**Kick-off: DN250 centering ring with its seal**

Our customers run vacuum pump lines and chamber ports with DN250 flanges, and open them for service several times a year. They want a reusable centering ring, complete with its seal, that arrives, goes in and comes out as one unit in gloved hands.

**It must fit**
- ISO-K and ISO-F flanges to ISO 1609: recess 261 mm in diameter and 4.5 mm deep, flat faces outside it. The ISO-K rim is 290 mm, clamps pull at that rim, and nothing may stand out beyond it.
- Pipe of 250 mm nominal bore, which it must not narrow.

**It must do**
- Seal from 1e-8 mbar to 1.5 bar absolute, with a helium leak under 1e-8 mbar l/s and no trapped air bleeding into the vacuum.
- Work from -15 °C to a 150 °C bake-out, in mildly corrosive process gas.
- Close with 10 kN of clamp force in all. Fitters carry no torque wrench, so tightening must end at a definite stop.
- Weigh 0.30 kg at most and hold together when picked up by its edge.
- Survive parcel transport in one piece.
- Let the user renew the seal at the bench and keep the rest.

**Business**
- 2,000 a year.
- Works cost under €40 a set, with new tooling under €3,000.
- We are a small shop for turned and bent vacuum hardware. Our lathe swings 280 mm, and our bender takes no steel profiles.

# The design

## What the joint asks for

Air presses the closed joint together over the seal circle, about 273 mm across: π/4 × 273² × 0.101 = 5.9 kN. With 10 kN from the clamps, the stop must bear 16 kN.

At 1.5 bar the load turns round. The gas pushes the seal outward with 0.05 N/mm² × 3.9 mm = 0.2 N per mm of length. It also pushes the flanges apart with 0.05 × π/4 × 273² = 2.9 kN.

The clamp force rules out metal seals. A soft-metal seal needs around 100 N/mm, or 86 kN over an 858 mm circumference. Rubber needs an estimated 5 to 10 N/mm, at most 8.6 kN. The 150 °C bake-out is too hot for nitrile, so the rubber is FKM.

## Three rings that handle as one

| Question | Options | Choice and reason |
|---|---|---|
| Seal | Special moulded profile; standard O-ring | O-ring 258 x 5.3: no mould to pay for |
| Stop | Centering ring only; a second stop outside the cord | Both. The inner stop ends 10.7 mm inside the rim where the clamps pull, so the flanges would dish over it |
| Outer ring | Closed; split | Split. A closed one leaves the squeezed cord too little room, and at 287 mm it exceeds the lathe's swing |
| Outer ring's grip | Its own spring only; solid wire across the gap; tension spring across it | Tension spring: adds grip, yet lets the gap open |
| Transport | Fitted tray; cable ties | Four bought ties: no tooling |

## Centre first, squeeze second

The centering ring has a T section. A band at the bore forms two lips, and a web round it is the stop. The web is 3.9 mm thick and the ring 8 mm high, so each lip stands 2.05 mm above the web.

The cord stands only 0.65 mm proud. After the 0.6 mm lead-in, each lip is 0.8 mm into its recess at full diameter before the flange touches rubber. At 6 mm overall height the flange would touch rubber with only part of the lead-in in the recess.

The lips are turned to 260.8 mm for the 261 mm recess. The 257 mm bore clears the pipe.

## How hard to squeeze the cord

The seat's root is 268 mm in diameter. It stretches the O-ring by 10/263.3 = 3.8% and thins the cord from 5.3 to 5.2 mm. The next standard size, 265 mm, would be stretched by only 1.1%, and a bore 2 mm over size would take most of that.

At the stop the squeeze is (5.2 − 3.9)/5.2 = 25%.

## Room for rubber that cannot shrink

The cord's section is 21.3 mm². With the outer ring where it first sits, the space between the rings is 20.4 mm², so the flanges could not close. The cord must push the outer ring outward, by an estimated 0.9 mm a side. That makes 20.4 + 0.9 × 3.9 = 23.9 mm², or 89% full. The rest is for growth when hot.

A closed ring made 0.9 mm larger in radius would have a 279.3 mm bore. The cord's outside is 278.4 mm, so that ring would simply fall off.

## Making the outer ring hold on

Its bore is 277.5 mm. Two round rims bear on the cord above and below its equator and overlap it by 0.43 mm. A V groove between them adds room for rubber.

The profile is rolled 16° further than it sits, so it springs shut. The last 40° of each end keep the fitted curve, so that the tips lie on the cord; these end lengths aren't in the model yet. The bending stress is about 69,000 × 2.4 × (16/278)/141 = 68 MPa, and 7 MPa more once the cord pushes the ring out. That is well under the yield of 6063-T6, 170 MPa cold and about 140 MPa at 150 °C.

A close-wound spring, 1.5 mm across, lies in a groove in the ring's back and bridges the gap. It pulls with about 1.5 N, which presses the ring inward with 2π × 1.5 = 9 N in all, on top of an estimated 17 N from the ring itself. Ball punches stake the groove shut on the spring 14 mm each side of the gap's middle.

Aluminium settles the mass: the ring weighs about 30 g. In steel it would be near 88 g and the set 0.31 kg, over the limit.

## A way out for trapped air

Air caught between cord and seat would bleed into the vacuum for hours. A saw cut through the centering ring vents the seat and both stop faces. Only the cord's contact with the two flanges seals, so neither split leaks. The stretched O-ring pulls the cut shut, which takes 0.4/π = 0.13 mm off the diameter. Plain ends would then butt over their whole height, and air could pass between them only slowly. So a 0.8 mm saw cuts first and stops 1.5 mm short of the far side, and a 0.4 mm saw finishes the cut. The ends meet only on that last 1.5 mm, in one lip. Past the web, 0.8 − 0.4 = 0.4 mm stays open from the seat and both stop faces to the bore. Air on the cord presses the ends together with about 0.101 × 3.9 × 137 = 54 N, or 20 MPa on the 2.7 mm² that touch. The price is some ovality as the cut frees stress in the ring.

## Pieces and processes at 2,000 a year

| Piece | Material | Process | What it asks of the shape |
|---|---|---|---|
| Centering ring | Stainless 304 | Turned on the end of a 273 x 10 tube, parted off, slit with two saws, tumbled, passivated | Web at 269 mm, inside the tube's 273 and the 280 swing; no profile to bend |
| Outer ring | Aluminium 6063-T6 | Extruded profile, rolled, cut, staked | One section all round, 0.4 mm corners, grooves no deeper than three times their width |
| Bridge spring | Stainless spring steel 301 | Coiled from 0.25 mm wire | Loops to stretch it by while staking |
| O-ring | FKM, 75 Shore A | Bought | Standard size |
| Transport ties, 4 | Nylon 66 | Bought, 2.5 x 100 | Heads fit inside the bore |

## Putting it together

1. Lay down the washed centering ring.
2. Stretch the O-ring over the web into its seat.
3. Spread the outer ring and let it close on the cord, its gap roughly opposite the saw cut.
4. Stretch the spring to 32 mm, lay it across the gap and stake both ends.
5. Close four ties round all three rings, a quarter turn apart. The fitter cuts them off before use.

## Check against the brief

| Target | Verdict |
|---|---|
| 261 mm recess, 4.5 mm deep | Met as turned: lips 260.8 mm, 2.05 mm deep. To be tested after slitting: ovality must stay within the small play, or the tube be stress-relieved before turning |
| Inside the 290 mm rim | Met as laid in: widest radius 143.75 mm, at the stakes. To be tested when closed: an estimated 144.7 mm of the 145 allowed, and the thickest cord may use up the rest; the ring's 287 mm must then shrink |
| 250 mm pipe not narrowed | Met: 257 mm |
| 1e-8 mbar, leak under 1e-8 mbar l/s | To be tested |
| No trapped air | To be tested before release, with the ends butted: 0.8 − 0.4 = 0.4 mm then stays open from the seat and both stop faces to the bore |
| 1.5 bar absolute | To be tested: an outer ring slightly thinner than the web is not pinched by the flanges and backs the cord less. Thickness tolerances for both are still to be set |
| -15 to 150 °C, process gas | Temperature suits FKM, good for about -15 to 200 °C. Gas not shown: the buyer must name it. Room for the hot cord to be worked out at its thickest, and tested |
| 10 kN clamp force | To be tested: estimate 4 to 9 kN, plus 2.9 kN at 1.5 bar. At worst that is 8.6 + 2.9 = 11.5 kN, too much: the cord must then be softer |
| Definite stop | Strong enough: metal to metal on the web, 16 kN over 3,080 mm² = 5 MPa. Seating to be tested: a sharp recess edge could ride on the 0.2 mm radius at the lip's foot, which would have to become an undercut |
| 0.30 kg | Met: 0.257 kg with ties |
| Holds together when lifted by its edge | To be tested without ties; the weight is 2.5 N |
| Parcel transport | To be tested |
| Reusable, comes out as one unit | To be tested over repeated closings and bake-outs: a cord that stays flattened alters the rims' hold |
| Seal renewable | To be tested: the gap need open only π × (278.4 − 277.5) ≈ 3 mm to free the cord, but off the cord the ring's ends try to overlap and could kink the spring, unless a spacer keeps the gap open. Opening the gap much further would overstretch the spring |
| €40 a set, €3,000 tooling | Not costed: prices for die, spring and bought parts are needed before release. Served by the standard O-ring, stock tube, bought ties and a single extrusion die |

design.py (build123d, millimetres) builds the pieces and their assembly, and ends with product, the parts list, where each made piece names the folder of its shop programs. Its other words: joins: how the copies of a body hold; flexible: thin and springy; order: each copy with the way it comes from, and how far; set: formed after fitting; part_of: the larger machine; in_place: wound, tied or threaded where it sits; yearly: how many are made in a year; spec: the ratings, loads, sizes and flows of such a product.

FILE: design.py
"""ISO-K / ISO-F DN250 centering ring with O-ring and outer ring, tied for transport."""
from math import cos, radians, sin, sqrt, tan

from build123d import *


# Flange faces: ISO 1609, DN250
RECESS_D = 261
LIP_PLAY = 0.2  # 0.3 once the joint has closed
HEIGHT = 8  # over both lips
WEB = 3.9  # the flanges' stop: squeezes the fitted cord by 25%

# O-ring: DIN 3771, 258 x 5.3
ORING_BORE = 258  # free
CORD = 5.3  # free: the flanges squeeze it along the axis, the rings only locate it

# Centering ring
BORE_D = 257
SEAT_D = 268  # stretches the O-ring by 3.8%, and one at the top of its tolerance by 3%
SEAT_DEPTH = 0.5
LEAD_IN = 0.6  # guides each lip into its recess
LEAD_ANGLE = 30
ROOT_R = 0.2  # at the foot of each lip
EDGE_BREAK = 0.2
JOINT = 0.4  # sawn through the turned ring, drawn as cut; the O-ring pulls the ends together, and they butt under vacuum
VENT = 0.8  # the wider cut past the web: it stays open by the difference when the ends butt
BUTT = 1.5  # height left for the ends to meet on, all in one lip
JOINT_AT = 336

# Outer ring
OUTER_D = 287
RIM_R = 0.4  # round rims spare the rubber
VEE_ANGLE = 40  # the groove takes the rubber's growth when hot
VEE_R = 1.1  # at its root
GROOVE_DEPTH = 2.2  # all round the back; the bridge wire lies on its floor
GROOVE_W = 1.6
CORNER_R = 0.4
GAP_ANGLE = 2  # on the cord; it opens further as the squeezed cord widens
PRELOAD_ANGLE = 16  # rolled so much further than it sits: free, its ends overlap
GAP_AT = 151

# Stakes: one each side of the gap pinches the groove shut on the bridge wire
STAKE_PITCH = 28  # the second stake mirrors the first
STAKE_IN = 1.5  # from the back
DENT_R, DENT_DEPTH = 1.2, 0.6  # left by a ball punch in each face
SWELL = 0.25  # of the back
STAKE_MOUTH = 0.8  # what is left of the groove's width

# Bridge wire: a fine close-wound tension spring that draws the outer ring shut across its gap
SPRING_D = 1.5
SPRING_WIRE = 0.25
SPRING_L = 32  # over its loops, stretched by 4.2: it pulls with 1.5 N, and with 2.8 N between closed flanges

# Transport ties: cut off before fitting
TIES = 4
TIE_AT = 42
TIE_W = 2.5
TIE_T = 1
HEAD_L, HEAD_W, HEAD_H = 5, 4.7, 3.6
SLOT_L, SLOT_W = 2, 3.1
HEAD_IN = 4  # from the bore to the middle of the head
TIE_NAMES = [f"Transport tie-{n + 1}" for n in range(TIES)]

BORE_R = BORE_D / 2
LIP_R = (RECESS_D - LIP_PLAY) / 2
LEAD_DROP = LEAD_IN * tan(radians(LEAD_ANGLE))
WEB_R = SEAT_D / 2 + SEAT_DEPTH
SEAT_X = (SEAT_D + CORD) / 2  # centre of the seat's arc
FITTED_CORD = CORD * sqrt((ORING_BORE + CORD) / (SEAT_D + CORD))  # stretching thins it
SEAL_R = (SEAT_D + FITTED_CORD) / 2
OUTER_R = OUTER_D / 2
RIM_Z = WEB / 2 - RIM_R
RIM_X = SEAL_R + sqrt((FITTED_CORD / 2 + RIM_R) ** 2 - RIM_Z**2)  # both rims bear on the cord
SPRING_X = OUTER_R - GROOVE_DEPTH + SPRING_D / 2
STAKE_X = sqrt((OUTER_R - STAKE_IN) ** 2 - (STAKE_PITCH / 2) ** 2)
MID_Z = TIE_T + HEIGHT / 2


def make_centering_ring():
    with BuildPart() as ring:
        with BuildSketch(Plane.XZ) as section:
            with Locations((BORE_R, 0)):
                Rectangle(LIP_R - BORE_R, HEIGHT, align=(Align.MIN, Align.CENTER))  # lips
                Rectangle(WEB_R - BORE_R, WEB, align=(Align.MIN, Align.CENTER))  # web
            fillet(section.vertices().group_by(Axis.X)[1].sort_by(Axis.Y)[1:3], ROOT_R)
            bore, *_, lands = section.vertices().group_by(Axis.X)
            chamfer(bore + lands, EDGE_BREAK)
            with Locations((SEAT_X, 0)):
                Circle(CORD / 2, mode=Mode.SUBTRACT)  # seat
        revolve(axis=Axis.Z)
        for end in (0, -1):
            face = ring.faces().sort_by(Axis.Z)[end]
            chamfer(face.outer_wire().edges(), LEAD_DROP, LEAD_IN, reference=face)
        Box(WEB_R, JOINT, HEIGHT, align=(Align.MIN, Align.CENTER, Align.CENTER), mode=Mode.SUBTRACT)  # butt joint
        with Locations((0, 0, -BUTT)):  # vents the seat and both stop faces to the bore
            Box(SEAT_X, VENT, HEIGHT, align=(Align.MIN, Align.CENTER, Align.CENTER), mode=Mode.SUBTRACT)
        cone = (CORD + VENT) / 2 + EDGE_BREAK
        with Locations((SEAT_X, 0, 0)), Locations(Rot(X=90), Rot(X=-90)):  # its edges are broken where the cord crosses
            Cone(cone, 0, cone, align=(Align.CENTER, Align.CENTER, Align.MIN), mode=Mode.SUBTRACT)
    return ring.part


def make_o_ring():
    with BuildPart() as ring:
        Torus(SEAL_R, FITTED_CORD / 2)  # as stretched on its seat
    return ring.part


def outer_section():
    """The extruded profile, a V groove toward the cord and a U groove in its back; x is the radius."""
    flank = radians(VEE_ANGLE / 2)
    mouth_x = RIM_X - RIM_R / tan(flank / 2)
    apex_x = mouth_x + WEB / 2 / tan(flank)
    with BuildSketch() as section:
        Polygon((apex_x, 0), (mouth_x, -WEB / 2), (OUTER_R, -WEB / 2), (OUTER_R, WEB / 2), (mouth_x, WEB / 2), align=None)
        fillet(section.vertices().group_by(Axis.X)[1], VEE_R)  # root
        with Locations((OUTER_R, 0)):
            SlotOverall(2 * GROOVE_DEPTH, GROOVE_W, mode=Mode.SUBTRACT)  # back groove
        fillet(section.vertices().group_by(Axis.X)[-1], CORNER_R)  # back
        fillet(section.vertices().group_by(Axis.X)[0], RIM_R)  # rims
    return section.sketch


def outer_blank():
    """The ring as rolled, before it is staked."""
    with BuildPart() as ring:
        with BuildSketch(Plane.XZ.rotated((0, 0, GAP_ANGLE / 2))):
            add(outer_section())
        revolve(axis=Axis.Z, revolution_arc=360 - GAP_ANGLE)  # the gap lets it spring over the cord
    return ring.part


def make_outer_ring():
    stakes = [(STAKE_X, side * STAKE_PITCH / 2) for side in (1, -1)]
    ball_z = WEB / 2 + DENT_R - DENT_DEPTH
    with BuildPart() as ring:
        with Locations(*stakes):  # the metal that the punches squeeze out, round the spring's end coils
            Cylinder(STAKE_IN + SWELL, WEB)
        fillet(ring.edges().filter_by(GeomType.CIRCLE), CORNER_R)
        with Locations((SPRING_X, 0)):
            Cylinder(SPRING_D / 2, SPRING_L, rotation=(90, 0, 0), mode=Mode.SUBTRACT)
            Box(2 * WEB, SPRING_L, STAKE_MOUTH, mode=Mode.SUBTRACT)
        add(outer_blank())
        with Locations(*stakes), Locations((0, 0, ball_z), (0, 0, -ball_z)):  # the punches' dents
            Sphere(DENT_R, mode=Mode.SUBTRACT)
    return ring.part


def make_bridge_wire():
    with BuildPart() as spring:  # drawn straight; it lies along the groove's floor
        with BuildSketch():
            Circle(SPRING_D / 2)
            Circle(SPRING_D / 2 - SPRING_WIRE, mode=Mode.SUBTRACT)
        extrude(amount=SPRING_L)
    return spring.part


def make_tie():
    head_x = BORE_R - HEAD_IN
    head_z = HEIGHT / 2 + TIE_T - HEAD_H / 2
    with BuildPart() as tie:
        with Locations((head_x, 0, head_z)):
            Box(HEAD_L, HEAD_W, HEAD_H)
            fillet(tie.edges().filter_by(Axis.Z), HEAD_L / 5)
            fillet(tie.faces().sort_by(Axis.Z)[-1].edges(), TIE_T / 3)
            Box(SLOT_L, SLOT_W, HEAD_H, mode=Mode.SUBTRACT)  # slot for the tail
        with BuildSketch(Plane.XZ):  # the strap runs round all three rings and up through its head
            tail_x = head_x + TIE_T / 2
            loop = Polygon((BORE_R, -HEIGHT / 2), (LIP_R - LEAD_DROP, -HEIGHT / 2), (OUTER_R, -WEB / 2),
                           (OUTER_R, WEB / 2), (LIP_R - LEAD_DROP, HEIGHT / 2), (tail_x, HEIGHT / 2), (tail_x, 0), align=None)
            offset(amount=TIE_T)
            add(loop, mode=Mode.SUBTRACT)
        extrude(amount=TIE_W / 2, both=True)
    return Pos(-SEAL_R, 0, 0) * tie.part


if __name__ == "__main__":
    centering_ring, o_ring, outer_ring = make_centering_ring(), make_o_ring(), make_outer_ring()
    bridge_wire, tie = make_bridge_wire(), make_tie()
    assembly = Compound(children=[
        Location((0, 0, MID_Z), (0, 0, JOINT_AT)) * centering_ring,  # Centering ring-1
        Location((0, 0, MID_Z)) * o_ring,  # O-ring-1
        Location((0, 0, MID_Z), (0, 0, GAP_AT)) * outer_ring,  # Outer ring-1
        Location((0, 0, MID_Z), (0, 0, GAP_AT)) * Location((SPRING_X, SPRING_L / 2, 0), (90, 0, 0)) * bridge_wire,  # Bridge wire spring-1
        *[Location((0, 0, MID_Z)) * place * tie for place in PolarLocations(SEAL_R, TIES, TIE_AT)],  # Transport tie
    ])

product = {
    "name": "ISO DN250 centering ring with O-ring and outer ring",
    "yearly": 2000,
    "pieces": {
        "Centering ring": {"folder": "centering_ring", "material": "stainless steel 304", "finish": "stainless"},
        "O-ring": {"bought": f"O-ring DIN 3771, {ORING_BORE} x {CORD}, FKM 75 Shore A", "material": "rubber FKM",
                   "finish": "black rubber", "grams": 34},
        "Outer ring": {"folder": "outer_ring", "material": "aluminium 6063-T6", "finish": "aluminium", "set": True},
        "Bridge wire spring": {"folder": "bridge_wire", "material": "stainless spring steel 301", "finish": "stainless"},
        "Transport tie": {"bought": "cable tie 2.5 x 100, nylon, 80 N", "material": "pa66",
                          "finish": "natural white nylon", "grams": 0.3, "flexible": True},
    },
    "joins": [
        ["Outer ring-1", "O-ring-1", "snap"],  # the split ring springs shut, a rim on each side of the cord
        ["Outer ring-1", "Bridge wire spring-1", "stake"],  # at both ends, the aluminium is driven between the last coils
        *[[name, "Outer ring-1", "tie"] for name in TIE_NAMES],  # each is ratcheted round all three rings
    ],
    "order": [
        {"put": ["Centering ring-1"]},
        {"put": ["O-ring-1"], "from": [0, 0, 1], "travel": 2 * HEIGHT},  # stretched over the web on its way
        {"put": ["Outer ring-1"], "from": [0, 0, 1], "travel": 2 * HEIGHT},  # spread at its gap on its way
        {"put": ["Bridge wire spring-1"], "from": [cos(radians(GAP_AT)), sin(radians(GAP_AT)), 0], "travel": HEIGHT},
        {"put": TIE_NAMES, "in_place": "tied"},
    ],
    "part_of": "ISO-K or ISO-F DN250 vacuum flange joint",
    "spec": {
        "mates": [["Centering ring-1", "ISO250 ring"]],  # both sides, once the ties are off
        "vacuum": ["Centering ring-1", "O-ring-1"],  # of the O-ring only the inner half
        "wetted": ["Centering ring-1", "O-ring-1"],
        "mbar": 1e-8,
        "bar": 1.5,  # absolute
        "bake_c": 150,
        "range_c": [-15, 150],
        "size": [OUTER_D, OUTER_D, HEIGHT + 2 * TIE_T],  # the height is over the ties
        "grams": 257,
    },
}
